Subject: Inspection robot for small data centres

Hello,

We sell monitoring equipment from a catalogue to small data centres and server rooms. Many have nobody on site at night, and they want something that patrols by itself and reads the lamps and displays on the cabinets. Please design us a self-driving indoor inspection robot whose camera can be raised, turned and tilted, with a touch screen for visiting technicians. We expect to sell 200 a year.

The cabinets are 2 m tall, with lamps from near the floor to the top, and the rooms are often dark. The camera should look level from at least 1.6 m, yet on the move the robot must stay under 1.55 m. It must pass a 450 mm gap, turn round in a 900 mm aisle and weigh no more than 65 kg, so that two people can lift it.

Floors are raised tiles with edges up to 5 mm and ramps of 1 in 10. It should patrol at 0.5 m/s, stop by itself before a lifted tile, and stay put on a ramp if power fails. A 50 N sideways knock on the raised camera should not tip it over. The emergency stop must still work with one failed part, and one person must be able to push a dead robot out of the way.

It must run four hours on a 25.2 V supply at an average of 90 W. Our dock touches two contacts on the robot's rear, 160 mm above the floor and 100 mm apart. The air is cool, dry and dusty, so the lens needs to keep itself clean. We would also like room temperature, humidity and smoke reported.

We build equipment in a small metal and plastics workshop. We have no injection moulds and will not make any for this, and two fitters put each unit together.

Regards,
Product manager

# The design

**A tall camera on a narrow foot**

Two demands pull against each other. The camera must look level from 1.6 m, and the robot must pass a 450 mm gap. A fixed camera at 1.6 m breaks the 1.55 m travelling limit, so the head has to rise. I put the lens at 1,290 mm lowered and give it 500 mm of lift, which makes 1,790 mm. From 0.6 m away the top of a 2 m cabinet is then only 19° above level. Tilting ±90° covers the lower rows, but with the mast down the shell's edge, 165 mm out and 277 mm below the lens, hides what lies below about 280 mm. The raised lens sees past it, though 71° from square. Whether the lowest displays can be read like that is to be tested; if not, the body needs a second camera low down.

The body is 540 x 330 mm, and 354 mm wide over its side lights. Width is really set by the castors. Their stems stand at ±142 mm and a wheel reaches 65.5 mm from its stem, so castors caught swinging outward need 415 mm. That leaves 35 mm of the gap.

**Tile edges and ramps**

Two driven wheels on the middle axle let the robot turn on the spot. Four castors hold it level. If all six wheels were fixed to one rigid frame, a 5 mm edge under the front castors would lift the drive tyres 2.5 mm and they would lose their grip. Sprung drive wheels would cure that, but a tall body would rock on them. I use a rocker on each side instead. A 19 mm aluminium swing arm holds the wheel, and a 9.5 mm steel arm bolted under it holds the front castor. Both turn on a 16 mm shaft 78 mm ahead of the axle. The swing is ±6.5°, which is 9 mm at the wheel, and rubber rings end it.

Allowing 57 kg for the whole robot, I estimate about 120 N on each tyre and 80 N on each front castor, still to be weighed. Climbing 5 mm on a 65 mm castor wheel takes 0.63 of its load, so 100 N for the pair. The tyres need a friction of 0.42 for that.

The wheels are 170 mm hub motors rated 4 N m, or 47 N each at the tyre. At the full 65 kg, a 1 in 10 ramp pulls 64 N against 94 N available. Each motor has a 6 N m brake that closes when its supply goes, 141 N in all, so the robot holds on the ramp. From 1 m/s, twice the patrol speed, 65 kg stops in 0.23 m on the level and 0.42 m down the ramp. Two drop sensors look 600 mm ahead of the front castors, which leaves room to react. On standing loads, full braking needs a tyre friction of about 0.6. It also tips the body forward about the rockers' shafts, and lifts the rear castors if the centre of gravity lies above about 0.4 m. That height must be worked out before release; if it is greater, weaker brakes and a lower top speed are needed.

The lidar sits in an open slot round the front of the skirt and sees nearly 280°. A depth camera looks out below it.

**Raising the head**

A two-stage telescopic mast would allow a lower body, but it adds a second set of guides and their play. One tube, 82.55 mm across and 822 mm long, stands almost wholly inside the 1,013 mm body when lowered, so one stage is enough. A belt could drive it, but a broken belt drops the head. I choose a 16 x 5 ball screw.

Head, mast and carriage weigh about 11 kg, or 110 N. The axis is rated 500 N, which asks 500 x 0.005 / (2π x 0.9) = 0.44 N m of a 1.2 N m NEMA 23 motor. At 50 mm/s the screw turns at 600 rpm. The load drives back with only 0.09 N m against a 1 N m brake. Two blocks on a 15 mm rail guide the mast. A 30 N push at the raised head puts about 450 N on each block, which is rated 11.4 kN. An acetal bush at the top floats, so that it damps sway without fighting the rail.

**Turning and tilting**

Pan and tilt each have the same drive: a NEMA 17 stepper of 0.28 N m, a 1:1 spur pair and a 50:1 worm. The worm's lead angle is 3.6°, below the usual friction angle of greased steel on bronze, so it holds without a brake. Its efficiency is about 0.38, which gives some 5 N m at low speed; I rate it 2 N m, and 4 N m at its peak. An 8 kg head spread about 0.1 m from the pan axis needs 0.4 N m to reach 80°/s in 0.3 s. On tilt, even 1 kg sitting 50 mm off the axis needs 0.5 N m. Pan runs on two 6906 bearings, with a slip ring so that it turns endlessly. Tilt runs on two 6904 bearings.

The right housing holds a zoom camera and the left one an infrared lamp for dark rooms. A small gear motor wipes the camera's window. Its 0.03 N m allows 0.7 N of drag at the middle of the blade, against 0.8 N for a blade 9 mm shorter.

**What the workshop can make**

With no moulds, the shell has to come from sheet. I keep its sides flat: 12 mm ABS, routed. Front, rear and skirt are 4 mm ABS, cut and bent hot in one direction only. Glass-fibre mouldings would allow a rounder body, but every one means hand lay-up and trimming.

The shell bears none of the lift's load. A 7.9 mm steel base plate puts weight low. Six posts carry an aluminium deck, and the lift tower stands on that in 20 mm profile and 6061 plate. The turret and head base are hollow, so they are sand cast in A356 with walls of about 5 mm and machined on their seats. The two housings are cut from one 6063 extrusion. The head's shafts, drum caps and worm brackets are turned or milled from bar.

**Power and wires**

The pack is 25.2 V and 20 Ah, 504 Wh. It slides out at the front from under the base plate. One stop button is on the rear and one on the front, under the screen. Each has two contacts, and each contact lies in series with its fellow in the other button and opens its own relay. The relays lie in series before the motors. A held button on the rear frees the wheel brakes whatever the controller does.

The head cable leaves the head's fixed base and hangs in a loop behind the shell, which gives the lift its slack. A drag chain would need room inside the tower. The price is a loop standing about 80 mm behind the body, where it can be caught. A tug there could tip the robot, so the loop needs a guard that leaves the rear stop button free and comes off for the rear door. How the loop can rise 500 mm out of it and drop back without catching has still to be worked out. The aisle leaves room for one.

**Putting it together**

The fitters build the base with its rockers, then the tower with lift and mast on the deck, and lower one onto the other. Skirt and shell come down over the mast, the head bolts on with four M6 screws, and the battery slides in last. For service, the shell's left side unscrews, a rear door opens onto the fuse and relay board, and the battery comes out after two screws.

**Against the brief**

- Level view from 1.6 m: met, 1,790 mm.
- Under 1.55 m on the move: met, 1,367 mm, or about 1,403 mm at the worst tilt.
- 450 mm gap: met, 354 mm, and 415 mm with castors swinging.
- 900 mm aisle: met, about 710 mm over the cable loop.
- 65 kg: estimated at 50 kg, or 57 kg with that allowance, which leaves 8 kg for the feet and the other changes below; to be weighed.
- 5 mm edges: to be tested. Going backward it needs a run-up, so it should reverse only to dock.
- 1 in 10 ramp, and holding there: met by calculation.
- 0.5 m/s: met, with 1 m/s available.
- Stopping before a lifted tile: to be tested on polished tiles, once the brakes are settled.
- 50 N knock: missed. With castors turned inward the foot is only about 110 mm to each side, so 490 N x 0.11 / 1.79 = 30 N tips it. Holding 50 N needs about 180 mm, and the castors would then sweep some 560 mm. I keep the gap, and the robot drives only with its mast down. Before the mast may rise, four feet must press on the floor 250 mm from the middle on each side, which holds 490 x 0.25 / 1.79 = 68 N and adds weight. They must fold within the castors' 415 mm and clear of the lidar's slot. How they fold, lock and report that they are down has still to be worked out.
- One failed part in the emergency stop: met by its circuit. Either contact or either relay may fail and the motors still lose power. One button and one contact block work two contacts, so with a single button a jam or a loose block would defeat the stop. The second button has its own block and still works then, though one must reach to the robot's other end for it. Motors that are slowing down keep their own supply live behind the relays, so the brakes are fed through a separate contact on each relay, the two in series. One diode that returned braking current past both relays would keep the motors live if it shorted, so each relay has its own. A brake release button that jammed, or whose contact welded, would hold the brakes open, so the relays don't close while it still feeds them.
- Pushing a dead robot: missed while its brakes have no power. With the release button held it takes about 15 N, to be tested. With a flat pack, a hand charger must first power the brake release. The brakes need a spring-return hand lever too, within reach from outside. How it pulls on both brakes, which swing with their arms, has still to be worked out. If the robot dies with its mast up, the mast must come down before the feet are lifted by hand, or 30 N could tip it. Under a plug in the shell's top, the ball screw therefore ends in a hexagon socket. A 6 mm key comes with each robot, and 100 turns wind the mast down 500 mm. A stop button must be pressed in first, or the lift could start and whirl the key. Against the lift's 1 N m brake that takes just under 30 N on the key's 32 mm arm.
- Four hours: met at 90 W, 504 / 90 = 5.6 h. The average itself is to be tested: the electronics take about 69 W and the brake coils add 30 W while driving. That is 99 W before the motors take any, so driving exceeds 90 W. Unless pauses make up for it, the coils need a lower holding current.
- Dock contacts: met, 160 mm up and 100 mm apart. The dock must stand out from its wall further than the cable guard does from the robot, to be checked.
- Clean lens: the blade's reach is met by its measures. The far edge of the window's 46 mm opening lies 41.4 + 23 = 64.4 mm from the wiper's pivot. A blade ending at 56 mm would miss a crescent up to 8 mm deep there, so it ends at 65 mm. A swing of 80° would leave a strip about 2 mm wide at the end of the stroke, so the arm swings 85°. Parked, the arm stands about 7 mm past the housing's side, and whether the blade slides back onto the window without catching is to be tested. So is its drag on dusty glass: above 0.7 N it needs a stronger motor.
- Room air: met by a bought sensor box behind perforations in the right side.
- Touch screen: met, 11.6 inches, its middle 907 mm up and facing 31° upward.
- No injection moulds: met. Assembly by two fitters: to be tried on the first unit. At 200 a year they have about one working day for each.

The feet, the cable guard and the brake lever aren't yet in the model that follows. We won't release it without them.

design.py (build123d, millimetres) builds the pieces and their assembly, and ends with product, the parts list, where each made piece names the folder of its shop programs. Its other words: bodies: what moves as one, the first standing still; joins: how the copies of a body hold; joints: a tree, each at 0 in the pose drawn; stops: copies that meet at the end of a range; couples: gears, screws, belts and cables; rolls: how it runs on the floor; cables: drawn only; order: each copy with the way it comes from, and how far; show: about six seconds of the product at work; along: threaded on before the wire is fixed; bends: pressed aside as the other moves; yearly: how many are made in a year; spec: the ratings, loads, sizes and flows of such a product; drives: what moves each axis; tools: tool points with their payload; unit: two parts of one bought reducer or screw; tolerances: datums, sizes and fits that matter, by piece. Part 1 of 5:

FILE: design.py
"""Data center inspection robot: differential-drive base, mast lift and pan-tilt camera head. x forward, y left, z up."""
import math
from functools import cache

from build123d import *


def sin(angle):
    return math.sin(math.radians(angle))


def cos(angle):
    return math.cos(math.radians(angle))


def tan(angle):
    return math.tan(math.radians(angle))


def grid(across, up, x=0, y=0):
    """The corners of a rectangle about x, y."""
    return [(x + i * across / 2, y + j * up / 2) for i in (-1, 1) for j in (-1, 1)]


def ring(radius, count, start=0, x=0, y=0):
    return [(x + radius * cos(start + 360 * k / count), y + radius * sin(start + 360 * k / count)) for k in range(count)]


def pair(*points):
    """Each point on the right, then on the left."""
    return [(x, side * y) for side in (-1, 1) for x, y in points]


def moved(points, x=0, y=0):
    return [(u + x, v + y) for u, v in points]


# Metric coarse threads, and stock
PITCH = {1.6: 0.35, 2: 0.4, 3: 0.5, 4: 0.7, 5: 0.8, 6: 1, 8: 1.25, 10: 1.5, 12: 1, 20: 1}  # M12 and M20 are fine
CLEAR = {1.6: 1.8, 3: 3.4, 4: 4.5, 5: 5.5, 6: 6.6, 8: 8.4, 10: 10.5}
PLATE, THIN_PLATE, BAR, SLED_T, PANEL_T, SHEET = 6.35, 4.76, 9.525, 3.04, 2.28, 1.52
LEAD_IN, BOND_LINE = 0.5, 0.2
PIN_SEAT = 3.98  # reamed under size for a 4 m6 dowel
PAD, PAD_GAP = (20, 44, 4), 2.8  # foam, squeezed by 30 %

# Skirt
LENGTH, WIDTH, WALL, EDGE_R = 540, 330, 4, 10  # each corner is one bend, of the same radius above and below the slot
SKIRT_Z, SEAM_Z, TOP_Z = 100, 355, 1013
SLOT_Z, SLOT_H, SLOT_X, SLOT_ANGLE, SLOT_NOSE_R = 197, 56, 22, 30, 40
INNER_L, INNER_W = LENGTH - 2 * WALL, WIDTH - 2 * WALL
SLOT_APEX = SLOT_X + INNER_W / 2 * tan(SLOT_ANGLE)
DEPTH_WINDOW, DEPTH_Z, PANE_T = (80, 34), 127, 3
WELD_X = 60
SKIRT_PATH = [(WELD_X, WIDTH / 2), *[(i * LENGTH / 2, j * WIDTH / 2, EDGE_R) for i, j in ((-1, 1), (-1, -1), (1, -1), (1, 1))], (WELD_X + 0.1, WIDTH / 2)]
SLOT_WALL_PATH = [(SLOT_X, 0.1 - INNER_W / 2), (SLOT_APEX, 0, SLOT_NOSE_R), (SLOT_X, INNER_W / 2 - 0.1)]
STRIP_SIZE, STRIP_PROUD = (305, 30), 12  # locates the shell on the skirt
FOOT_SIZE, FOOT_X = (30, 20, 12), (-125, 244)
SKIRT_FEET = pair(*[(x, (INNER_W - FOOT_SIZE[1]) / 2) for x in FOOT_X])
SONAR_D, SONAR_Y, SONAR_Z = 22, 95, 300
CHARGER_D = 20  # the socket for a hand charger, between the ultrasonic sensors
CONTACT_SIZE, CONTACT_Y, CONTACT_Z, CONTACT_PITCH = (64, 34, 3.04), 50, 160, 48
CONTACT_BLOCK = (176, 44, 6)
CONTACT_FIXINGS, CONTACT_TERMINAL = [(-CONTACT_PITCH / 2, 0), (CONTACT_PITCH / 2, 0)], [(0, 9)]
TERMINAL_SLEEVE, TERMINAL_HOLE, LUG_T, LUG_L, LUG_R = (4.3, 8, 12), 9, 0.8, 20, 2.75  # each terminal screw clamps only metal: contact, sleeve, lug and spring washer
CONTACT_HOLES, TERMINALS = [[p for side in (-1, 1) for p in moved(points, side * CONTACT_Y)] for points in (CONTACT_FIXINGS, CONTACT_TERMINAL)]

# Shell: its side outline is (x, height, corner radius)
SIDE_T, REBATE, RIM, VENT_T = 12, 2, 14, 2.5
SHELL_X, FRONT_LEAN, REAR_LEAN, REAR_KNEE_Z = LENGTH / 2 + 0.5, 3.9, 5, 368
SHOULDER, SHOULDER_Z, BROW_R, NAPE_R = (202, 500), 425, 180, 80
BROW_X = SHOULDER[0] - (TOP_Z - SHOULDER[1]) * tan(FRONT_LEAN)
NAPE_X = (TOP_Z - REAR_KNEE_Z) * tan(REAR_LEAN) - SHELL_X
SHELL_PATH = [(SHELL_X, SEAM_Z), (SHELL_X, SHOULDER_Z, 70), (*SHOULDER, 80), (BROW_X, TOP_Z, BROW_R), (NAPE_X, TOP_Z, NAPE_R), (-SHELL_X, REAR_KNEE_Z, 100), (-SHELL_X, SEAM_Z)]
BROW = (BROW_X - BROW_R * tan((90 - FRONT_LEAN) / 2), TOP_Z - BROW_R)  # centre of the front curve
SIDE_Y = WIDTH / 2 - SIDE_T
WRAP_W = 2 * (SIDE_Y + REBATE)
VENT_X, FAN_Z, SPEAKER_Z, VENT_D, VENT_RINGS, VENT_PITCH, VENT_SLOT, VENT_BAR, VENT_PAD = -59, 682, 812, 75, 6, 5, 2.6, 5, 86
FAN_HOLES, SPEAKER_HOLES = grid(71.5, 71.5, VENT_X, FAN_Z), grid(63, 63, VENT_X, SPEAKER_Z)  # both fans blow out, so room air comes in at the perforated fields
FIELD_AT, FIELD_COUNT, FIELD_PITCH, FIELD_D = (-46, 463), (34, 8), 8, 3.5
AIR_AT, AIR_SENSOR, AIR_EARS, AIR_SEAL = (-110, FIELD_AT[1]), (90, 60, 32), pair((0, 48)), 8  # it breathes through the right side's perforated field
AIR_HOLES, AIR_FACE = [(AIR_AT[0] + x, AIR_AT[1] + y) for x, y in AIR_EARS], VENT_T + PAD_GAP - SIDE_T
COVER_RIM, COVER_BLOCKS = 20, ((0, 28), (2, 60), (2, 290), (3, 235), (4, 110), (4, 360), (4, 615))  # the left side is screwed on, at (run of the outline, distance along it)
SCREEN_W, SCREEN_SLOPE, SCREEN_SPAN = 294, 31, 53  # the recess spans 53 degrees of the front curve
CREST, BROW_LIP = 2 * SCREEN_SLOPE - FRONT_LEAN, (BROW_R - WALL) * tan(SCREEN_SLOPE - SCREEN_SPAN / 2 - FRONT_LEAN)
BROW_ENDS = [(BROW[0] + BROW_R * cos(a) - lip * sin(a), BROW[1] + BROW_R * sin(a) + lip * cos(a)) for a, lip in ((FRONT_LEAN, BROW_LIP), (CREST, -BROW_LIP))]
FRONT_PATH = [*SHELL_PATH[:3], BROW_ENDS[0]]  # front and wrap end at the recess, and the rims of its cheeks carry the curve on between them
WRAP_PATH = [BROW_ENDS[1], (BROW[0] + BROW_R * tan((90 - CREST) / 2), TOP_Z, BROW_R), *SHELL_PATH[4:]]
CHEEK_W = (WRAP_W - SCREEN_W) / 2
GLASS_AT, MONITOR = 144, (SCREEN_W - 1, 180, 18)  # from the curve's centre
MONITOR_AT = GLASS_AT - MONITOR[2]
FRAME_AT, FRAME_H, SCREEN_BOSSES, SCREEN_PADS = MONITOR_AT - PAD_GAP, MONITOR[1] + 28, grid(220, MONITOR[1] + 14), grid(240, 118)
BEZEL_W, BEZEL_T, LIGHT_W, LIGHT_INSET, BRIDGE, BRIDGE_Z = 38, 12, 16, 24, 8, (640, 829)
BEZEL_TOP, BEZEL_LOW, BEZEL_X = 917, 582, 86
BEZEL_PATH = [(-127, BEZEL_TOP), (BEZEL_X - (BEZEL_TOP - BEZEL_LOW) * tan(FRONT_LEAN), BEZEL_TOP, 85), (BEZEL_X, BEZEL_LOW, 28), (-154, BEZEL_LOW)]
LIGHT_PATH = [(BEZEL_PATH[0][0] + LIGHT_INSET, BEZEL_TOP), *BEZEL_PATH[1:3], (BEZEL_PATH[3][0] + LIGHT_INSET, BEZEL_LOW)]
BEZEL_HOLES = [(-116, BEZEL_TOP), (-20, BEZEL_TOP + 13.5), (89, 735), (30, BEZEL_LOW - 13.5), (-143, BEZEL_LOW)]
CHANNEL_DEPTH, DIFFUSER_T, LIGHT_LEAD = 5, 6, (-120, BEZEL_LOW)
DOOR_Z, DOOR_OPENING, DOOR_SIZE = 535, (220, 250), (256, 286, 3)
DOOR_HOLES = [(x, y) for x in (-119, 119) for y in (-134, 0, 134)]
BUTTON_Y, BUTTON_Z, GLAND_Y, GLAND_Z, HANGER_Z = 70, 850, 70, 760, 880
HANGER_HOLES = grid(50, 30)
BUTTON_SPOTS = [(-BUTTON_Y, BUTTON_Z), (BUTTON_Y, BUTTON_Z), (-BUTTON_Y, GLAND_Z)]  # stop, key and brake release
FRONT_STOP_Z = 750  # the second stop button, under the screen

# Chassis: all inside the skirt
BASE_SIZE, BASE_T, DECK_Z, DECK_X, DECK_W = (530, 320), 7.94, 185, (-242, 256), 244
FLOOR_Z, DECK_TOP = SKIRT_Z + BASE_T, DECK_Z + PLATE
BASE_WINDOWS = [((-149, 0), (82, 192)), ((-215, 0), (26, 56))]  # the plate is opened up under the tower, so that the weight lies near the middle
PROFILE, POST_TAP = 20, 14  # aluminium profile 20 x 20, slot 6
CHASSIS_POSTS = pair((-212, 92), (-122, 112), (150, 92))
WHEEL_D, WHEEL_W, WHEEL_Y, AXLE_D, AXLE_FLATS, BRAKE_D = 170, 45, 108, 16, 13, 87  # 6.5 inch hub motor
AXLE_Z = WHEEL_D / 2
# On each side a swing arm and a castor arm make one rocker, which shares its load between the drive wheel and the front castor, whatever the other side does.
ARM_T, ARM_Y, ARM_SWING, ARM_BOSS, ARM_NOSE = 19.05, 64, 6.5, 15, 106  # the wheel moves 9 each way, and the castor 14
PIVOT_X, PIVOT_Z, PIVOT_D, BUSH_D, BUSH_L, BUSH_FLANGE, END_PLAY = 78, 124, 16, 18, 16, (24, 1), 0.2
PIVOT_BRACKET, PIVOT_HOLES, PIVOT_DOWELS, CROSS_PIN_L = (44.45, 44.45, 33), [(-15.5, 8), (15.5, 8)], [(-15.5, -14), (15.5, -14)], 28
PIVOT_REACH = PIVOT_BRACKET[1] / 2 + BUSH_FLANGE[1] + END_PLAY
PIVOT_BRACKET_Y = ARM_Y - ARM_T / 2 - PIVOT_REACH
CASTOR_ARM_T, CASTOR_ARM_HOLES = 9.53, [(PIVOT_X + side * 19, ARM_Y) for side in (-1, 1)]
CASTOR_ARM = [(48, ARM_Y - ARM_T / 2, 4), (ARM_NOSE, ARM_Y - ARM_T / 2, 4), (ARM_NOSE, 76, 10), (132, 110, 20), (150, 126, 20), (219, 126, 12), (219, 158, 12), (107, 158, 20), (89, 140, 20), (89, 110, 6), (72, 102, 20), (48, 80, 10)]
TAIL_X, TAIL_SLOT, TAIL_SHIFT, LIMIT_L, RING_T = -62, (24, 11), -1, 50, 5
CAP_X, CAP_HOLES = (TAIL_X - 19, 22), [(-15.5, 0), (15.5, 0)]
CASTOR_D, CASTOR_W, CASTOR_TRAIL, CASTOR_HEAD, CASTOR_STEM = 65, 24, 33, 48, 25
CASTOR_NECK = (32, 20)  # the swivel's housing, slim enough to rise inside the skirt
CASTORS = grid(406, 284)
BATTERY, BATTERY_X, TRAY_T, TRAY_W, TRAY_Y = (226, 96, 70), 112, 3.04, 152, 66  # the pack slides forward out of a tray under the base plate
PACK_PLAY = 0.75  # less than the room round the socket's nose, so that tray and base plate guide the pack
TRAY_SIDE, TRAY_DEPTH = BATTERY[1] / 2 + PACK_PLAY + TRAY_T, BATTERY[2] + PACK_PLAY + TRAY_T
TRAY_PATH = [(-TRAY_W / 2, -TRAY_T), (-TRAY_SIDE, -TRAY_T, 3), (-TRAY_SIDE, -TRAY_DEPTH, 3 + TRAY_T), (TRAY_SIDE, -TRAY_DEPTH, 3 + TRAY_T), (TRAY_SIDE, -TRAY_T, 3), (TRAY_W / 2, -TRAY_T)]
TRAY_X, FLANGE_X = (BATTERY_X - BATTERY[0] / 2, BATTERY_X + BATTERY[0] / 2 + PAD_GAP), ARM_NOSE + 6
GATE_POST, GATE_Z, GATE_PADS = (12.7, 19.05, 30), 75, [(-34, 62), (34, 62)]
TRAY_HOLES, GATE_POSTS = pair((FLANGE_X + 8, TRAY_Y)), pair((TRAY_X[1] - GATE_POST[0] / 2, TRAY_Y))
SOCKET, SOCKET_NOSE, NOSE_Z, SOCKET_TAPS = (20, 44, 38), (32, 14, 10), 73, pair((0, 15))
SOCKET_X = TRAY_X[0] - SOCKET[0] / 2
DRIVER_X, DRIVER, DRIVER_HOLES = 159, (96, 150, 31), grid(60, 140)
LIDAR_X, LIDAR_D, LIDAR_H, LIDAR_HOLES = 216, 72, 53, grid(40, 40)
DEPTH_X, DEPTH_CAMERA = 238, (90, 25, 25)
DEPTH_PATH = [(-30, 0), (0, 0, 2 + SHEET), (0, 34)]
DEPTH_FOOT_HOLES, DEPTH_HOLES = pair((-19, 22)), pair((DEPTH_Z - FLOOR_Z, 22.5))
DROP_AT, DROP_TOE, DROP_DIP, DROP_SENSOR, DROP_LEG = (-248, 100), 9, 18, (32, 16, 12), 13.5  # each rear beam meets the floor in a castor's track, 330 behind its wheel
DROP_PATH = [(-24, -SHEET), (0, -SHEET, 2), (-23 * sin(DROP_DIP), -SHEET - 23 * cos(DROP_DIP))]
DROP_FOOT_HOLES, DROP_TAPS = pair((-17, 9)), ((-10, 0), (10, 0))
HOLDER_AT, HOLDER_T, HOLDER_DIP, HOLDER_LEG = (185, CASTORS[-1][1]), 3, 25, 18  # each front beam leaves through the lidar's slot and meets the floor 600 ahead of a castor's wheel
HOLDER_PATH = [(-26, 0), (0, 0, 2 * HOLDER_T), (28 * sin(HOLDER_DIP), 28 * cos(HOLDER_DIP))]
BEAM_WINDOW, BEAM_WINDOWS = (38, 24), moved(pair(HOLDER_AT), 49)
GROMMETS = [(-48, 0), *pair((-242, 66))]
REAR_WAY, FRONT_WAY = ((-214, 30), (36, 100)), ((26, -74), (46, 20))  # cable windows in the deck

MAST_X, MAST_D, MAST_WALL, MAST_Z, MAST_TOP = -68, 82.55, 1.65, 260, 1085
STROKE, OVERRUN = 500, 3
TOWER_H, TOWER_X, TOWER_Y = 784, (-183, -10), 105
TOWER_TOP = DECK_TOP + TOWER_H
TOWER_POSTS = pair(*[(x, TOWER_Y) for x in TOWER_X])
CLAMP_T, CLAMP_R, CLAMP_BACK, CLAMP_W, CLAMP_HOLE_Y, CLAMP_DOWEL_Y, PINCH_Y, PINCH_W, SLIT = 20, 51, 56, 57.15, 22.5, 11, -59, 32, 7
CARRIAGE_H, BLOCK_Z, RAIL_H = 165, (311, 374), 28  # profile rail 15
CLAMP_LIP, LIP_D, KEY_Z, KEY_D = 3, 78, 11, 5.1  # the mast stands on the lower clamp's lip, and a screw clocks it
CLAMP_Z = (MAST_Z, MAST_Z + CARRIAGE_H - CLAMP_T)
CARRIAGE_X = MAST_X - CLAMP_BACK - BAR
COLUMN_X, COLUMN_Y, COLUMN_W = CARRIAGE_X - RAIL_H, 40.5, 127
COLUMN_BACK = COLUMN_X - BAR
COLUMN_ENDS = [(COLUMN_X - BAR / 2, COLUMN_Y + k * 56) for k in (-1, 0, 1)]
COLUMN_WINDOWS = [((65, 250), (50, 80)), ((56, 487), (68, 86)), ((56, 591), (68, 70)), ((56, 725), (68, 146)), ((65, 875), (50, 122))]  # middle (y, height) and size; they keep the weight low
TOP_WINDOWS, TOP_WINDOW = pair((-85, 81)), (110, 34)
RAIL_Z, RAIL_L, RAIL_PITCH = 592, 640, 60
RAIL_HOLES = [(0, RAIL_Z + k * RAIL_PITCH) for k in range(-5, 6)]
BLOCK_HOLES = [p for z in BLOCK_Z for p in grid(26, 26, 0, z - MAST_Z)]
CLAMP_HOLES, CLAMP_DOWELS = [[(side * y, z - MAST_Z + CLAMP_T / 2) for z in CLAMP_Z for side in (-1, 1)] for y in (CLAMP_HOLE_Y, CLAMP_DOWEL_Y)]
BLOCK_W, LEDGE_H, LEDGE_L = 34, 3, 114  # the blocks lie against the carriage's ledge and the clamps on its dowels, so that the mast runs true to the rail
SCREW_OFF, SCREW_Y, SCREW_Z, SCREW_L, SCREW_LEAD = 30, 74, 378, 578, 5  # ball screw 16 x 5
SCREW_X = COLUMN_X + SCREW_OFF
CRANK_D, CRANK_KEY = 12, (6, 8)  # through a hole in the shell's top, a hexagon key winds a dead robot's mast down
NUT_AT, NUT_D, NUT_HOLES = (SCREW_X - MAST_X, SCREW_Y), 28, ring(19, 4, 45)
NUT_SEAT = NUT_D + 0.8  # the nut is screwed down where the ball screw puts it
HOUSING, HOUSING_SEAT, HOUSING_HOLES, HOUSING_PITCH = (54, 60, 22), 15.8, grid(34, 34), 24
BEARING_PAIR = 16  # two bearings 12 x 28 x 8 stand proud of their seat, so that the retainer clamps them
HOUSING_Z = (SCREW_Z - BEARING_PAIR + HOUSING_SEAT - HOUSING[2], SCREW_Z + SCREW_L + HOUSING_SEAT - HOUSING[2] - 0.3)  # the upper bearing floats
MOUNT, MOUNT_Z, MOUNT_HOLES, MOUNT_PITCH = (60, 60, 12), 302, grid(47.14, 47.14), 24  # NEMA 23
BUFFER_D, BUFFER_H, BUFFER_OFF, STOP_BLOCK, STOP_PITCH = 25, 15, 37, (49, 31.75, 12.7), 18
STOP_Z = (MAST_Z - OVERRUN - BUFFER_H - STOP_BLOCK[2], MAST_Z + CARRIAGE_H + STROKE + OVERRUN + BUFFER_H)
LIMIT_Y, LIMIT_Z, LIMIT_PITCH = 24.5, (264, 921), 20  # the switches sense the heads of the clamp screws across 2 mm
GUIDE_D, GUIDE_PLAY, GUIDE_HOLES, FELT_T = 96, 0.4, ring(60, 4, 45), 3
GUIDE_FLANGE, GUIDE_FLOAT, GUIDE_SHOULDER, GUIDE_WASHER = (68, 6), 1.75, (6, 10), (6.4, 18, 1.6)  # the rail alone guides the mast; the bush floats under four springs, damps its sway and stops it under a push
GUIDE_HOLE, GUIDE_SPRING_L = GUIDE_SHOULDER[0] + 2 * GUIDE_FLOAT, GUIDE_SHOULDER[1] - GUIDE_FLANGE[1] - GUIDE_WASHER[2]
GUIDE_H = TOP_Z - WALL - 0.5 - TOWER_TOP - PLATE
BRACE_Z, BRACE_H = 400, 140
BRACE_HOLES = [(x, z) for x in TOWER_X for z in (-55, 55)]
PANEL_Z, PANEL_H = 535, 530
PANEL_HOLES = [(side * TOWER_Y, z) for side in (-1, 1) for z in (-245, 0, 245)]
UNITS = {  # on the panel: middle (y, height above the panel's middle), size, tapped holes
    "Lift driver": ((48, -190), (76, 118, 34), [(0, -50), (0, 50)]),
    "Converter": ((-48, -190), (74, 74, 32), [(0, -28), (0, 28)]),
    "Computer": ((0, -25), (150, 130, 52), grid(100, 100)),  # VESA 100
    "Router": ((48, 140), (86, 70, 26), [(-30, 0), (30, 0)]),
    "Network switch": ((-48, 140), (86, 70, 26), [(-30, 0), (30, 0)]),
    "Fuse block": ((-30, 230), (100, 50, 36), [(-30, 0), (30, 0)]),
}
UNIT_HOLES = [(at[0] + x, at[1] + y) for at, _, holes in UNITS.values() for x, y in holes]
BOARD_T, STANDOFF = 1.6, 12
BASE_BOARD, BASE_BOARD_Y, BASE_BOARD_Z, BASE_BOARD_HOLES = (116, 220), 36, DOOR_Z, [*grid(104, 208), (-52, 8), (52, 8)]
MAIN_FUSE = (-27, -77)
DROPS = ("drop rear right", "drop rear left", "drop front right", "drop front left")
BASE_SOCKETS = {  # as seen through the service door
    "battery": (-34, -97), "brakes": (-3, -101), "dock": (14, -97), "wheels": (-46, 37), "lift": (-48, 66), "bus": (-50, 84),
    "sonar right": (52, -87), "sonar left": (52, -71), **{name: (52, -54 + 15 * k) for k, name in enumerate(DROPS)}, "limit low": (52, 30), "limit high": (52, 46), "air": (52, 64), "computer": (52, 84),
    "release": (-47, -84), "charger": (34, -44), "converter": (28, -27), "key": (8, -27), "stop": (-34, 102), "head": (-10, 102), "shell": (22, 102),
}
HANGER_X = COLUMN_BACK - SHEET
HANGER_REACH = SHELL_X + COLUMN_BACK - (HANGER_Z - 40 - REAR_KNEE_Z) * tan(REAR_LEAN) - WALL / cos(REAR_LEAN)
HANGER_PATH = [(0, -72), (0, -40, 2 + SHEET), (SHEET / cos(REAR_LEAN) - HANGER_REACH, -40, 2), (SHEET / cos(REAR_LEAN) - HANGER_REACH + 68 * tan(REAR_LEAN), 28)]
HANGER_W, HANGER_FOOT_HOLES = 76, [(-15, -59), (15, -59)]

# Head
FLANGE, FLANGE_Z, FLANGE_T, FLANGE_HOLES, FLANGE_WASHER = 174, 1114, 7, grid(140, 140), (6.4, 12, 1.6)
PLUG_H, PLUG_SPIGOT, PLUG_HOLES, PLUG_SCREW_Z = FLANGE_Z - PLATE - MAST_TOP, 40, ring(36, 4, 45), (-12, -28)
PAN, TILT_Z, NECK_R, COLLAR_R, COLLAR_H, DRUM_R, DRUM_Y = -10, 1290, 76, 80, 11, 77, 55
CAST_WALL, DRAFT, BASE_H, SOCKET_Z = 5, 1.5, 52, 30
PAN_Z, PAN_T = 1176, 9  # the pan deck's top
NECK_H = TILT_Z - PAN_Z
OPENING_R, DRUM_INSIDE, TURRET_HOLES, DRUM_HOLES = 66, 47, [(i * 73.5 * cos(33), j * 73.5 * sin(33)) for i in (-1, 1) for j in (-1, 1)], ring(71, 6, 30)
TURRET_PINS = [(73.5, 0), (-73.5 * cos(12), 73.5 * sin(12))]
CAP_T, CAP_SPIGOT = 6, 3
POD_Y, POD_R, POD_W, POD_L, POD_WALL, POD_FRONT, POD_REAR = 106, 53, 84, 180, 3, 7, 12
POD_PORTS, POD_BORE, STUD_X, STUD_H, BLANK_X = grid(57, 70), 20.5, 43, 12, 70
GLASS_T, MASK_T, POD_RIM, LENS_D = 2, 1, 3.5, 50
LAMPS, LAMP_D, LAMP_HOLES = [(0, 0), *ring(23, 6)], 20, ring(30, 3, 30)
WIPER_AT, WIPER_L, WIPER_PARK, WIPER_SWEEP = (14, -39), 69, 155, 85
MAGNET, MAGNET_R, PARK_SWITCH_L = (3, 4), 50, 22  # a Hall switch behind the mask sees a magnet in the parked arm
PARK_AT = ring(MAGNET_R, 1, WIPER_PARK, *WIPER_AT)

# Head drives. In a drive's own frame z is the wheel's axis and the worm lies along x.
MODULE, WHEEL_TEETH, WORM_D, WORM_L, GEAR_TEETH, BACKLASH, WORM_PLAY = 1, 50, 16, 24, 34, 0.1, 0.01
WORM_Y, MOTOR_UP = (WHEEL_TEETH * MODULE + WORM_D) / 2, GEAR_TEETH * MODULE
WORM_LEAD, WORM_HELIX = math.pi * MODULE, math.degrees(math.atan(MODULE / WORM_D))
WHEEL_FACE, WHEEL_HUB, WHEEL_BORE, WHEEL_PIN_Z = 10, 7, 25, -8.5
WHEEL_KEY, WHEEL_KEY_Z, KEY_SINK, KEY_ROOM = (10, 4, 4), -5, 2.5, 1.8  # DIN 6885, of a size that leaves the hollow shafts their wall
KEY_FLOOR = WHEEL_BORE / 2 - KEY_SINK
DRIVE_H, PILOT_R, PILOT_H = 25, 28, 12
CHEEK_X, CHEEK_T, BRACKET_W, BRACKET_T = 25.5, 6, 42, 8
MESH_PLAY, MESH_HOLE, MESH_RECESS = 0.4, 5, (9, 2.5)  # each worm is slid up to its wheel until it just runs free, and screwed down there
BRACKET_HOLES, STEPPER_HOLES = [(-14, 36), (14, 36), (0, 47)], grid(31, 31)  # NEMA 17
GEAR_X, GEAR_FACE, GEAR_HUB = CHEEK_X + CHEEK_T + 2, 6, 6
SENSOR_Y, SENSOR_HOLES = -37, [(-6, -37), (6, -37)]
STOP_PINS = [(side * 23.5 * cos(12), 23.5 * sin(12)) for side in (-1, 1)]
SPINDLE_Z, SPINDLE_HOLES, SPINDLE_H, SPINDLE_PORT_Z = FLANGE_Z + FLANGE_T, ring(22.5, 4, 45), 90, 11.5
SHAFT_L, SHAFT_SHOULDER, SHAFT_BORE, SHAFT_PORT_Y, SHAFT_END_D, KEYWAY_W, WAVE_L = 158, 40, 12, 4, 17, 4.05, 6
HUB_SIZE, HUB_HOLES, HUB_PINCH, HUB_SLIT = (40, 46, 12), [(-13, -13), (13, -13)], 18, 3.5
HUB_Y = POD_Y - POD_W / 2 + POD_WALL  # each hub stops on a shoulder of the shaft, with its pin in a keyway
KEYWAY_Y = HUB_Y + HUB_SIZE[2] / 2 - 0.5
CAMERA, CAMERA_X, CAMERA_HOLES = (85, 50, 60), 7, pair((18, 9), (42, 9))
SLED_PATH, SLED_W = [(-POD_L / 2, 2), (-POD_L / 2, -CAMERA[2] / 2 - SLED_T, 3 + SLED_T), (50, -CAMERA[2] / 2 - SLED_T)], 32
SLED_HOLES = [(-9, -10), (9, -10)]
HEAD_BOARD_R, HEAD_BOARD_HOLE, HEAD_BOARD_HOLES, HEAD_STANDOFF = 62, 27, ring(55, 4, 45), 15
HEAD_SOCKETS = {  # x forward, y up
    "slip ring": (0, -50), "pan motor": (27, -30), "tilt motor": (-22, 46), "pan home": (-25, -48), "tilt home": (50, -16), "camera": (30, 22), "wiper": (52, 12), "lamp": (22, 48),
}

# Turned outlines: (radius, z) or (radius, z, chamfer)
PIVOT_R, PIVOT_START, PIVOT_END, PIVOT_HEAD = PIVOT_D / 2 - 0.01, PIVOT_BRACKET_Y - PIVOT_REACH, ARM_Y + ARM_T / 2, (11, 3)
PIVOT_SHAFT = [(0, PIVOT_START - PIVOT_HEAD[1]), (PIVOT_HEAD[0], PIVOT_START - PIVOT_HEAD[1], LEAD_IN), (PIVOT_HEAD[0], PIVOT_START), (PIVOT_R, PIVOT_START), (PIVOT_R, PIVOT_END, 0.8), (0, PIVOT_END)]
GUIDE_BORE = (MAST_D + GUIDE_PLAY) / 2
GUIDE_BUSH = [(GUIDE_BORE, -14, LEAD_IN), (GUIDE_D / 2 - 0.1, -14, LEAD_IN), (GUIDE_D / 2 - 0.1, 0), (GUIDE_FLANGE[0], 0), GUIDE_FLANGE, (GUIDE_D / 2, GUIDE_FLANGE[1]),
              (GUIDE_D / 2, GUIDE_H), (45, GUIDE_H), (45, GUIDE_H - FELT_T), (GUIDE_BORE, GUIDE_H - FELT_T, LEAD_IN)]
MAST_L, MAST_BORE, SEAT_R = MAST_TOP - MAST_Z, MAST_D / 2 - MAST_WALL, 39.9
MAST_TUBE = [(MAST_BORE, CLAMP_LIP), (MAST_D / 2, CLAMP_LIP, LEAD_IN), (MAST_D / 2, MAST_L), (SEAT_R, MAST_L, LEAD_IN), (SEAT_R, MAST_L - PLUG_SPIGOT - 2), (MAST_BORE, MAST_L - PLUG_SPIGOT - 2)]
PLUG_R = SEAT_R - 0.06
MAST_PLUG = [(30, -PLUG_SPIGOT, LEAD_IN), (PLUG_R, -PLUG_SPIGOT, 1), (PLUG_R, 0), (42, 0, LEAD_IN), (42, PLUG_H - 12), (49, PLUG_H - 5), (49, PLUG_H, LEAD_IN), (30, PLUG_H, LEAD_IN)]
PAN_BEARING_Z, PAN_CLIP_Z, PAN_SEAL_Z = (-25, 0), -27.1, -36  # from the deck's top: two 6906, a DIN 472 clip and a 35 x 47 x 7 seal
PAN_GROOVE_Z = (PAN_CLIP_Z - 0.05, PAN_CLIP_Z + 1.8)
PAN_GAP, PAN_SPRING_L = PAN_BEARING_Z[1] - PAN_BEARING_Z[0] - 9, 4  # the nut clamps the inner rings solid on a sleeve; a wave spring between the outer rings is their preload
PAN_DECK = [(23.5, -37, LEAD_IN), (29, -37, LEAD_IN), (29, -PAN_T), (COLLAR_R, -PAN_T, 1), (COLLAR_R, 0), (PILOT_R, 0), (PILOT_R, PILOT_H, LEAD_IN), (21, PILOT_H, LEAD_IN), (21, 9), (23.5, 9),
            (23.5, PAN_GROOVE_Z[1]), (24.75, PAN_GROOVE_Z[1]), (24.75, PAN_GROOVE_Z[0]), (23.5, PAN_GROOVE_Z[0])]
PAN_SPACER = [(21.2, 0), (23.42, 0, 0.3), (23.42, PAN_GAP - PAN_SPRING_L, 0.3), (21.2, PAN_GAP - PAN_SPRING_L)]
PAN_SLEEVE = [(15.1, 0, 0.3), (17.5, 0, 0.3), (17.5, PAN_GAP, 0.3), (15.1, PAN_GAP, 0.3)]
PAN_COLLAR = [(15.1, 0), (17.5, 0), (17.5, 4, 0.3), (15.1, 4, 0.3)]
SPINDLE = [(8, 0, LEAD_IN), (27.95, 0, LEAD_IN), (27.95, 6, LEAD_IN), (17.5, 6), (17.5, 30, 1), (15, 30), (15, 66, LEAD_IN), (12.48, 66), (12.48, 81.5), (11.3, 81.5), (11.3, 84.5), (12.5, 84.5), (12.5, SPINDLE_H + 1, 1), (8, SPINDLE_H + 1, LEAD_IN)]
HUB_END = -CAP_SPIGOT - PILOT_H
TILT_CAP = [(18.5, HUB_END, LEAD_IN), (PILOT_R, HUB_END, LEAD_IN), (PILOT_R, -CAP_SPIGOT), (OPENING_R - 0.06, -CAP_SPIGOT, LEAD_IN), (OPENING_R - 0.06, 0), (DRUM_R, 0), (DRUM_R, CAP_T, 1), (17.5, CAP_T, LEAD_IN),
            (17.5, CAP_T - 7), (15.5, CAP_T - 7), (15.5, HUB_END + 9), (18.5, HUB_END + 9)]  # a 6904 bearing inside, a 20 x 35 x 7 seal outside
TILT_WHEEL_Y = DRIVE_H + CAP_SPIGOT - DRUM_Y
WAVE_SEAT, SEAL_LAND, SLIDING_SEAT = SHAFT_SHOULDER - WAVE_L - 1, 9.96, 9.98  # the right bearing is pressed on, past a relieved land; the left one slides against a wave spring
TILT_SHAFT = [(SHAFT_BORE / 2, -SHAFT_L / 2, LEAD_IN), (SHAFT_END_D / 2, -SHAFT_L / 2, LEAD_IN), (SHAFT_END_D / 2, -HUB_Y), (SEAL_LAND, -HUB_Y, LEAD_IN), (SEAL_LAND, -SHAFT_SHOULDER - 11), (10, -SHAFT_SHOULDER - 10),
              (10, -SHAFT_SHOULDER), (12.48, -SHAFT_SHOULDER, 0.3), (12.48, TILT_WHEEL_Y + 6, LEAD_IN), (11.5, TILT_WHEEL_Y + 6), (11.5, WAVE_SEAT, 0.3), (SLIDING_SEAT, WAVE_SEAT),
              (SLIDING_SEAT, HUB_Y, LEAD_IN), (SHAFT_END_D / 2, HUB_Y), (SHAFT_END_D / 2, SHAFT_L / 2, LEAD_IN), (SHAFT_BORE / 2, SHAFT_L / 2, LEAD_IN)]
WHEEL_TIP = MODULE * (WHEEL_TEETH / 2 + 1)
WHEEL_BLANK = [(WHEEL_BORE / 2, -WHEEL_FACE / 2 - WHEEL_HUB, LEAD_IN), (17.5, -WHEEL_FACE / 2 - WHEEL_HUB, 0.3), (17.5, -WHEEL_FACE / 2), (WHEEL_TIP, -WHEEL_FACE / 2), (WHEEL_TIP, WHEEL_FACE / 2), (WHEEL_BORE / 2, WHEEL_FACE / 2, LEAD_IN)]
GEAR_TIP = MODULE * (GEAR_TEETH / 2 + 1)
GEAR_BLANK = [(2.5, -0.5, 0.3), (5.5, -0.5), (5.5, 0), (GEAR_TIP, 0), (GEAR_TIP, GEAR_FACE), (8, GEAR_FACE), (8, GEAR_FACE + GEAR_HUB, LEAD_IN), (2.5, GEAR_FACE + GEAR_HUB, 0.3)]
JOURNAL_X, WORM_END, WORM_TIP = CHEEK_X + CHEEK_T - 4.5, GEAR_X + GEAR_FACE + GEAR_HUB, WORM_D / 2 + MODULE
WORM_CHAMFER = 2.5  # to below the root, so that the thread runs out blunt
WORM_BLANK = [(0, -36), (4, -36, LEAD_IN), (4, -33.8), (3, -33.8), (3, -33), (4, -33), (4, -JOURNAL_X), (5.5, -JOURNAL_X), (5.5, -WORM_L / 2), (WORM_TIP, -WORM_L / 2, WORM_CHAMFER), (WORM_TIP, WORM_L / 2, WORM_CHAMFER), (5.5, WORM_L / 2),
              (5.5, JOURNAL_X), (4, JOURNAL_X), (4, GEAR_X - 0.8, 0.3), (2.49, GEAR_X - 0.8), (2.49, WORM_END, 0.3), (0, WORM_END)]
WORM_ROOT = WORM_D / 2 - 1.25 * MODULE
WORM_GROOVE = WORM_LEAD / 2 + WORM_PLAY - 2.5 * MODULE * tan(20)  # its width at the root

UP, DOWN, FORE, AFT, LEFT, RIGHT = (0, 0, 1), (0, 0, -1), (1, 0, 0), (-1, 0, 0), (0, 1, 0), (0, -1, 0)
STANDING, HANGING = (Align.CENTER, Align.CENTER, Align.MIN), (Align.CENTER, Align.CENTER, Align.MAX)


def on(point, out=UP, x=None):
    """A place on a face, with its z axis pointing out of the work."""
    return Location(Plane(point, x_dir=x or (FORE if abs(out[0]) < 0.9 else LEFT), z_dir=out))


def spots(points, z=0, out=UP):
    return [on((x, y, z), out) for x, y in points]


def within(frame, places):
    return [frame * place for place in places]


def outline(corners):
    """A polygon; a corner's third number is its radius."""
    with BuildSketch() as shape:
        Polygon(*[corner[:2] for corner in corners], align=None)
        for x, y, *radius in corners:
            if radius and radius[0] > 0:
                fillet(shape.vertices().sort_by_distance((x, y, 0))[0], radius[0])
    return shape.sketch


def beside(path, gap):
    """The same path, gap to its left."""
    ways = [(Vector(b[:2]) - Vector(a[:2])).normalized() for a, b in zip(path, path[1:])]
    corners = []
    for (x, y, *radius), a, b in zip(path, [ways[0], *ways], [*ways, ways[-1]]):
        step = (a + b) * (gap / (1 + a.dot(b)))
        corners.append((x - step.Y, y + step.X, *[r - math.copysign(1, a.cross(b).Z) * gap for r in radius]))
    return corners


def band(path, near, far, end_r=0):
    """A strip along a path, from near to far on its left: the section of a bent sheet."""
    return outline([(*corner, end_r)[:3] for corner in beside(path, near) + beside(path, far)[::-1]])


def chamfered(corners):
    points = []
    for before, (r, z, *size), after in zip([corners[-1], *corners], corners, [*corners[1:], corners[0]]):
        here = Vector(r, z)
        points += [tuple(here + (Vector(other[:2]) - here).normalized() * size[0])[:2] for other in (before, after)] if size else [(r, z)]
    return points


def half_section(corners):
    return Plane.XZ * outline(chamfered(corners))


def drilled(diameter, places, depth):
    with Locations(*places):
        Cylinder(diameter / 2, depth, align=HANGING, mode=Mode.SUBTRACT)


def tapped(size, places, depth):
    """Blind threads, drilled three pitches deeper."""
    drilled(size, places, depth)
    drilled(round(size - PITCH[size], 1), places, depth + 3 * PITCH[size])


def sunk(size, places, depth):
    """Clearance holes countersunk for ISO 10642."""
    drilled(CLEAR[size], places, depth)
    with Locations(*places):
        Cone(0.24 * size, 1.14 * size, 0.9 * size, align=HANGING, mode=Mode.SUBTRACT)


def bored(diameter, places, depth):
    """Seats with a lead-in."""
    drilled(diameter, places, depth)
    with Locations(*places):
        Cone(diameter / 2 - LEAD_IN, diameter / 2 + LEAD_IN, 2 * LEAD_IN, align=HANGING, mode=Mode.SUBTRACT)


def key_outline():
    with BuildSketch() as shape:
        SlotOverall(*WHEEL_KEY[:2])
    return shape.sketch


def gear_outline(teeth):
    """Involute teeth of 20 degrees, one of them on +x."""
    pitch, base = MODULE * teeth / 2, MODULE * teeth / 2 * cos(20)
    root, tip = pitch - 1.25 * MODULE, pitch + MODULE

    def point(k, side, radius):
        pressure = math.acos(min(base / radius, 1))
        half = (math.pi * MODULE - BACKLASH) / (4 * pitch) + tan(20) - math.radians(20) - math.tan(pressure) + pressure
        return radius * math.cos(2 * math.pi * k / teeth + side * half), radius * math.sin(2 * math.pi * k / teeth + side * half)

    with BuildSketch() as shape:
        with BuildLine():
            for k in range(teeth):
                for side in (-1, 1):
                    ThreePointArc(*[point(k, side, radius) for radius in (root, pitch, tip)])
                RadiusArc(point(k, -1, tip), point(k, 1, tip), -tip)
                RadiusArc(point(k, 1, root), point(k + 1, -1, root), -root)
        make_face()
    return shape.sketch


def pod_outline(inset=0, corner=8):
    """The section of an optical housing: a circle with two flats."""
    with BuildSketch() as shape:
        Circle(POD_R - inset)
        Rectangle(POD_W - 2 * inset, 2 * POD_R + 2, mode=Mode.INTERSECT)
        fillet([v for v in shape.vertices() if abs(v.X) > 1 and abs(v.Y) > 1], corner)
    return shape.sketch


# Frames that several pieces share
SIDE = Location(Plane.XZ)  # x forward, y up, z to the right
FRONT = Location(Plane.YZ)  # x to the left, y up, z forward
COLUMN = Pos(COLUMN_X, 0, 0) * FRONT
SCREEN = on((BROW[0], 0, BROW[1]), (cos(SCREEN_SLOPE), 0, sin(SCREEN_SLOPE)), LEFT)
SCREEN_ENDS = [SCREEN * Rot(0, 0, turn) * FRONT for turn in (0, 180)]
FRONT_STOP = on((SHOULDER[0] - (FRONT_STOP_Z - SHOULDER[1]) * tan(FRONT_LEAN), 0, FRONT_STOP_Z), (cos(FRONT_LEAN), 0, sin(FRONT_LEAN)), LEFT)
HEAD = Location((MAST_X, 0, TILT_Z), (0, 0, PAN))


def on_rear(y, z):
    """A place on the shell's leaning rear wall."""
    return on(((z - REAR_KNEE_Z) * tan(REAR_LEAN) - SHELL_X, y, z), (-cos(REAR_LEAN), 0, sin(REAR_LEAN)), RIGHT)


def on_skirt(y, z):
    return on((-LENGTH / 2, y, z), AFT, RIGHT)


def on_wrap(run, distance):
    """Where a block lies against the inside of the wrap, in the plane of the shell's outline."""
    start, end = [Vector(corner[:2]) for corner in SHELL_PATH[run:run + 2]]
    return on(start, UP, (end - start).normalized()) * Pos(distance, WALL + FOOT_SIZE[1] / 2)


COVER_SEATS = [on_wrap(*at) for at in COVER_BLOCKS]
COVER_HOLES = [tuple(seat.position)[:2] for seat in COVER_SEATS]
DROP_SEATS = [on((x, y, SKIRT_Z), UP, (-cos(DROP_TOE), math.copysign(sin(DROP_TOE), y), 0)) for x, y in pair(DROP_AT)]
DROP_FACE = on((0, 0, -SHEET), (cos(DROP_DIP), 0, -sin(DROP_DIP)), LEFT) * Pos(0, -DROP_LEG, SHEET)
HOLDER_FACE = on((0, 0, 0), (cos(HOLDER_DIP), 0, -sin(HOLDER_DIP)), LEFT) * Pos(0, HOLDER_LEG)


# ---------------------------------------------------------------- shell and skirt
def grille():
    """Six rings of slots, parted by a cross."""
    with BuildSketch() as shape:
        for k in range(VENT_RINGS):
            radius = (VENT_D - VENT_SLOT) / 2 - k * VENT_PITCH
            start = math.degrees(math.asin((VENT_BAR + VENT_SLOT) / 2 / radius))
            for quarter in range(4):
                SlotArc(Edge.make_circle(radius, start_angle=90 * quarter + start, end_angle=90 * quarter + 90 - start), VENT_SLOT)
        with GridLocations(VENT_BAR + 4, VENT_BAR + 4, 2, 2):
            Circle(FIELD_D / 2)
    return shape.sketch


def side_pocket(left):
    """A rim, a band along the seam and the pads stay at full thickness."""
    with BuildSketch() as pocket:
        add(outline(beside(SHELL_PATH, COVER_RIM if left else RIM)))
        with Locations((0, SEAM_Z)):
            Rectangle(2 * LENGTH, 2 * RIM + 26, mode=Mode.SUBTRACT)
        fillet(pocket.vertices().group_by(Axis.Y)[0], 12)
        with Locations((VENT_X, FAN_Z), (VENT_X, SPEAKER_Z)):
            RectangleRounded(VENT_PAD, VENT_PAD, 5, mode=Mode.SUBTRACT)
        if not left:
            with Locations(*AIR_HOLES):
                Circle(8, mode=Mode.SUBTRACT)
    return pocket.sketch


def side_thinning():
    with BuildSketch() as thinned:
        with Locations((VENT_X, FAN_Z), (VENT_X, SPEAKER_Z)):
            Circle(VENT_D / 2 + 1)
        with Locations(FIELD_AT):
            RectangleRounded(*[FIELD_PITCH * n + 8 for n in FIELD_COUNT], 10)
    return thinned.sketch


def shell_side(left):
    below = [(SHELL_X, SEAM_Z - 1), *SHELL_PATH[1:-1], (-SHELL_X, SEAM_Z - 1)]
    with BuildPart() as side:
        extrude(outline(SHELL_PATH), SIDE_T)
        fillet([e for e in side.edges().group_by(Axis.Z)[-1] if e.center().Y > SEAM_Z + 1], EDGE_R)
        extrude(band(below, -1, WALL), REBATE, mode=Mode.SUBTRACT)
        extrude(side_pocket(left), SIDE_T - WALL, mode=Mode.SUBTRACT)
        extrude(side_thinning(), SIDE_T - VENT_T, mode=Mode.SUBTRACT)
        with BuildSketch():
            with Locations((VENT_X, FAN_Z), (VENT_X, SPEAKER_Z)):
                add(grille())
            with Locations(FIELD_AT):
                with GridLocations(FIELD_PITCH, FIELD_PITCH, *FIELD_COUNT):
                    Circle(FIELD_D / 2)
        extrude(amount=SIDE_T, mode=Mode.SUBTRACT)
        drilled(CLEAR[3], spots(BEZEL_HOLES, 0, DOWN), SIDE_T)
        drilled(6, spots([LIGHT_LEAD], 0, DOWN), SIDE_T)
        drilled(2.7, spots(FAN_HOLES + SPEAKER_HOLES, 0, DOWN), 9)
        if left:
            drilled(5, spots(COVER_HOLES, 0, DOWN), SIDE_T)  # room for the cemented blocks to stray
        else:
            drilled(2.7, spots(AIR_HOLES, 0, DOWN), 9)
    return side.part


@cache
def make_shell_side_right():
    return shell_side(False)


@cache
def make_shell_side_left():
    with BuildPart() as side:
        add(mirror(shell_side(True), Plane.XY, mode=Mode.PRIVATE))
    return side.part


@cache
def make_shell_front():
    with BuildPart() as front:
        extrude(band(FRONT_PATH, 0, WALL), WRAP_W / 2, both=True)
        drilled(22.3, [SIDE.inverse() * FRONT_STOP], WALL)
    return front.part


@cache
def make_shell_wrap():
    back = SIDE.inverse()
    with BuildPart() as wrap:
        extrude(band(WRAP_PATH, 0, WALL), WRAP_W / 2, both=True)
        drilled(MAST_D + 5, [back * Pos(MAST_X, 0, TOP_Z)], WALL)
        drilled(CRANK_D, [back * Pos(SCREW_X, SCREW_Y, TOP_Z)], WALL)
        with BuildSketch(back * on_rear(0, DOOR_Z)):
            RectangleRounded(*DOOR_OPENING, 12)
        extrude(amount=-WALL, mode=Mode.SUBTRACT)
        drilled(4, within(back * on_rear(0, DOOR_Z), spots(DOOR_HOLES)), WALL)
        drilled(22.3, [back * on_rear(*spot) for spot in BUTTON_SPOTS], WALL)  # 22 mm panel devices
        drilled(16.2, [back * on_rear(GLAND_Y, GLAND_Z)], WALL)
        drilled(5.5, within(back * on_rear(0, HANGER_Z), spots(HANGER_HOLES)), WALL)
    return wrap.part


@cache
def make_service_door():
    with BuildPart() as door:
        with BuildSketch():
            RectangleRounded(*DOOR_SIZE[:2], 12)
        extrude(amount=DOOR_SIZE[2])
        drilled(CLEAR[3] + 0.4, spots(DOOR_HOLES, DOOR_SIZE[2]), DOOR_SIZE[2])
    return door.part


@cache
def make_shell_hanger():
    back = (Pos(COLUMN_BACK, 0, HANGER_Z) * SIDE).inverse()
    with BuildPart() as hanger:
        extrude(band(HANGER_PATH, 0, SHEET), HANGER_W / 2, both=True)
        drilled(6.5, [on((0, z, y), FORE) for y, z in HANGER_FOOT_HOLES], SHEET)  # set to the shell
        drilled(5.4, within(back * on_rear(0, HANGER_Z), spots(HANGER_HOLES)), 2 * WALL)  # clinch nuts
    return hanger.part


def screen_section():
    """What the wrap's front curve encloses before the screen clamp: x up the slope, y outward."""
    with BuildSketch() as shape:
        Circle(BROW_R - WALL - 0.1)
        with Locations((0, FRAME_AT)):
            Rectangle(FRAME_H, BROW_R, align=(Align.CENTER, Align.MIN), mode=Mode.INTERSECT)
    return shape.sketch


def screen_rail_section():
    """Its lip is the edge of the recess, and the monitor bears on it from behind."""
    with BuildSketch() as shape:
        add(screen_section())
        with Locations(((BROW_R - WALL) * sin(SCREEN_SPAN / 2), BROW_R)):
            Rectangle(FRAME_H, BROW_R, align=(Align.MAX, Align.CENTER), mode=Mode.SUBTRACT)
        Rectangle(MONITOR[1] + 0.8, 2 * GLASS_AT, mode=Mode.SUBTRACT)
    return shape.sketch


SCREEN_RAIL_HOLES = [on((y, FRAME_AT, x), RIGHT) for x, y in SCREEN_BOSSES if y > 0]


@cache
def make_screen_rail():
    with BuildPart() as rail:
        extrude(screen_rail_section(), SCREEN_W / 2, both=True)
        drilled(2.8, SCREEN_RAIL_HOLES, 11)
    return rail.part


def cheek_rim(depth):
    with BuildSketch() as shape:
        Polygon((0, 0), *[(side * BROW_R * tan(SCREEN_SPAN / 2), BROW_R) for side in (1, -1)], align=None)
        Circle(BROW_R, mode=Mode.INTERSECT)
        Circle(BROW_R - depth, mode=Mode.SUBTRACT)
    return shape.sketch

@cache
def make_screen_cheek():
    """Its rim is the shell's skin beside the recess, and lies in the side's rebate."""
    with BuildPart() as cheek:
        extrude(screen_section(), CHEEK_W - REBATE)
        extrude(cheek_rim(2 * WALL), CHEEK_W - REBATE)
        extrude(cheek_rim(WALL), CHEEK_W)
    return cheek.part


@cache
def make_screen_clamp():
    with BuildPart() as clamp:
        with BuildSketch():
            RectangleRounded(264, FRAME_H, 6)
            RectangleRounded(216, MONITOR[1] - 30, 10, mode=Mode.SUBTRACT)
        extrude(amount=SHEET)
        drilled(4, spots(SCREEN_BOSSES, SHEET), SHEET)
    return clamp.part


def light_windows():
    """The three openings of a bezel, from the lowest up."""
    with BuildSketch() as shape:
        add(band(LIGHT_PATH, -LIGHT_W / 2, LIGHT_W / 2))
        with Locations(*[(0, z) for z in BRIDGE_Z]):
            Rectangle(LENGTH, BRIDGE, mode=Mode.SUBTRACT)
        ends = [v for v in shape.vertices() if v.X < -90 or any(abs(abs(v.Y - z) - BRIDGE / 2) < 0.01 for z in BRIDGE_Z)]
        fillet(ends, 3.3)
    return shape.faces().sort_by(Axis.Y)


@cache
def make_light_bezel_right():
    with BuildPart() as bezel:
        extrude(band(BEZEL_PATH, -BEZEL_W / 2, BEZEL_W / 2, 3), BEZEL_T)
        extrude(band(LIGHT_PATH, -LIGHT_W / 2, LIGHT_W / 2, 3.3), CHANNEL_DEPTH, mode=Mode.SUBTRACT)
        extrude(light_windows(), BEZEL_T, mode=Mode.SUBTRACT)
        tapped(3, spots(BEZEL_HOLES, 0, DOWN), 7.5)
    return bezel.part


@cache
def make_light_bezel_left():
    with BuildPart() as bezel:
        add(mirror(make_light_bezel_right(), Plane.XY, mode=Mode.PRIVATE))
    return bezel.part


def diffuser(which):
    with BuildSketch() as shape:
        add(light_windows()[which])
        offset(amount=-BOND_LINE)
    with BuildPart() as strip:
        extrude(shape.sketch, DIFFUSER_T)
    return strip.part


@cache
def make_diffuser_low():
    return diffuser(0)


@cache
def make_diffuser_middle():
    return diffuser(1)


@cache
def make_diffuser_high():
    return diffuser(2)


@cache
def make_skirt():
    with BuildPart() as skirt:
        extrude(band(SKIRT_PATH, 0, WALL), SEAM_Z - SKIRT_Z)
        with Locations((SLOT_X, 0, SLOT_Z - SKIRT_Z)):
            Box(LENGTH, 2 * WIDTH, SLOT_H, align=(Align.MIN, Align.CENTER, Align.MIN), mode=Mode.SUBTRACT)
        with BuildSketch(on((LENGTH / 2, 0, DEPTH_Z - SKIRT_Z), FORE)):
            RectangleRounded(*DEPTH_WINDOW, 3)
        extrude(amount=-WALL, mode=Mode.SUBTRACT)
        drilled(SONAR_D + 0.4, [on_skirt(side * SONAR_Y, SONAR_Z - SKIRT_Z) for side in (-1, 1)], WALL)
        drilled(CLEAR[4], within(on_skirt(0, CONTACT_Z - SKIRT_Z), spots(CONTACT_HOLES)), WALL)
        drilled(TERMINAL_HOLE, within(on_skirt(0, CONTACT_Z - SKIRT_Z), spots(TERMINALS)), WALL)
        drilled(CHARGER_D + 0.2, [on_skirt(0, SONAR_Z - SKIRT_Z)], WALL)
    return skirt.part


def slot_plate():
    """What the skirt and the slot wall enclose, less a bond line."""
    x, y, r, back = INNER_L / 2 - BOND_LINE, INNER_W / 2 - BOND_LINE, EDGE_R - WALL - BOND_LINE, WALL / cos(SLOT_ANGLE)
    return outline([(SLOT_X - back, -y), (x, -y, r), (x, y, r), (SLOT_X - back, y), (SLOT_APEX - back, 0, SLOT_NOSE_R - WALL)])


@cache
def make_slot_floor():
    with BuildPart() as floor:
        extrude(slot_plate(), WALL)
        drilled(LIDAR_D + 3, spots([(LIDAR_X, 0)], WALL), WALL)
    return floor.part


@cache
def make_slot_ceiling():
    with BuildPart() as ceiling:
        with BuildSketch():
            add(slot_plate())
            with Locations(*BEAM_WINDOWS):
                RectangleRounded(*BEAM_WINDOW, 4, mode=Mode.SUBTRACT)
        extrude(amount=WALL)
    return ceiling.part


@cache
def make_drop_holder():
    with BuildPart() as holder:
        extrude(band(HOLDER_PATH, 0, HOLDER_T), DROP_SENSOR[0] / 2, both=True)
        drilled(CLEAR[3], within(SIDE.inverse() * HOLDER_FACE, spots(DROP_TAPS)), HOLDER_T)
    return holder.part


@cache
def make_slot_wall():
    with BuildPart() as wall:
        extrude(band(SLOT_WALL_PATH, 0, WALL), SLOT_H)
    return wall.part


@cache
def make_seam_strip():
    with BuildPart() as strip:
        with BuildSketch():
            RectangleRounded(*STRIP_SIZE, 4)
        extrude(amount=WALL)
    return strip.part


@cache
def make_skirt_foot():
    with BuildPart() as foot:
        Box(*FOOT_SIZE, align=STANDING)
        drilled(5, spots([(0, 0)], FOOT_SIZE[2]), FOOT_SIZE[2])
    return foot.part


@cache
def make_air_seal():
    with BuildPart() as seal:
        with BuildSketch():
            RectangleRounded(*AIR_SENSOR[:2], 3)
            RectangleRounded(*[size - 2 * AIR_SEAL for size in AIR_SENSOR[:2]], 3, mode=Mode.SUBTRACT)
        extrude(amount=PAD[2])
    return seal.part


@cache
def make_depth_window():
    with BuildPart() as pane:
        with BuildSketch():
            RectangleRounded(*[size - 2 * BOND_LINE for size in DEPTH_WINDOW], 3 - BOND_LINE)
        extrude(amount=PANE_T)
    return pane.part
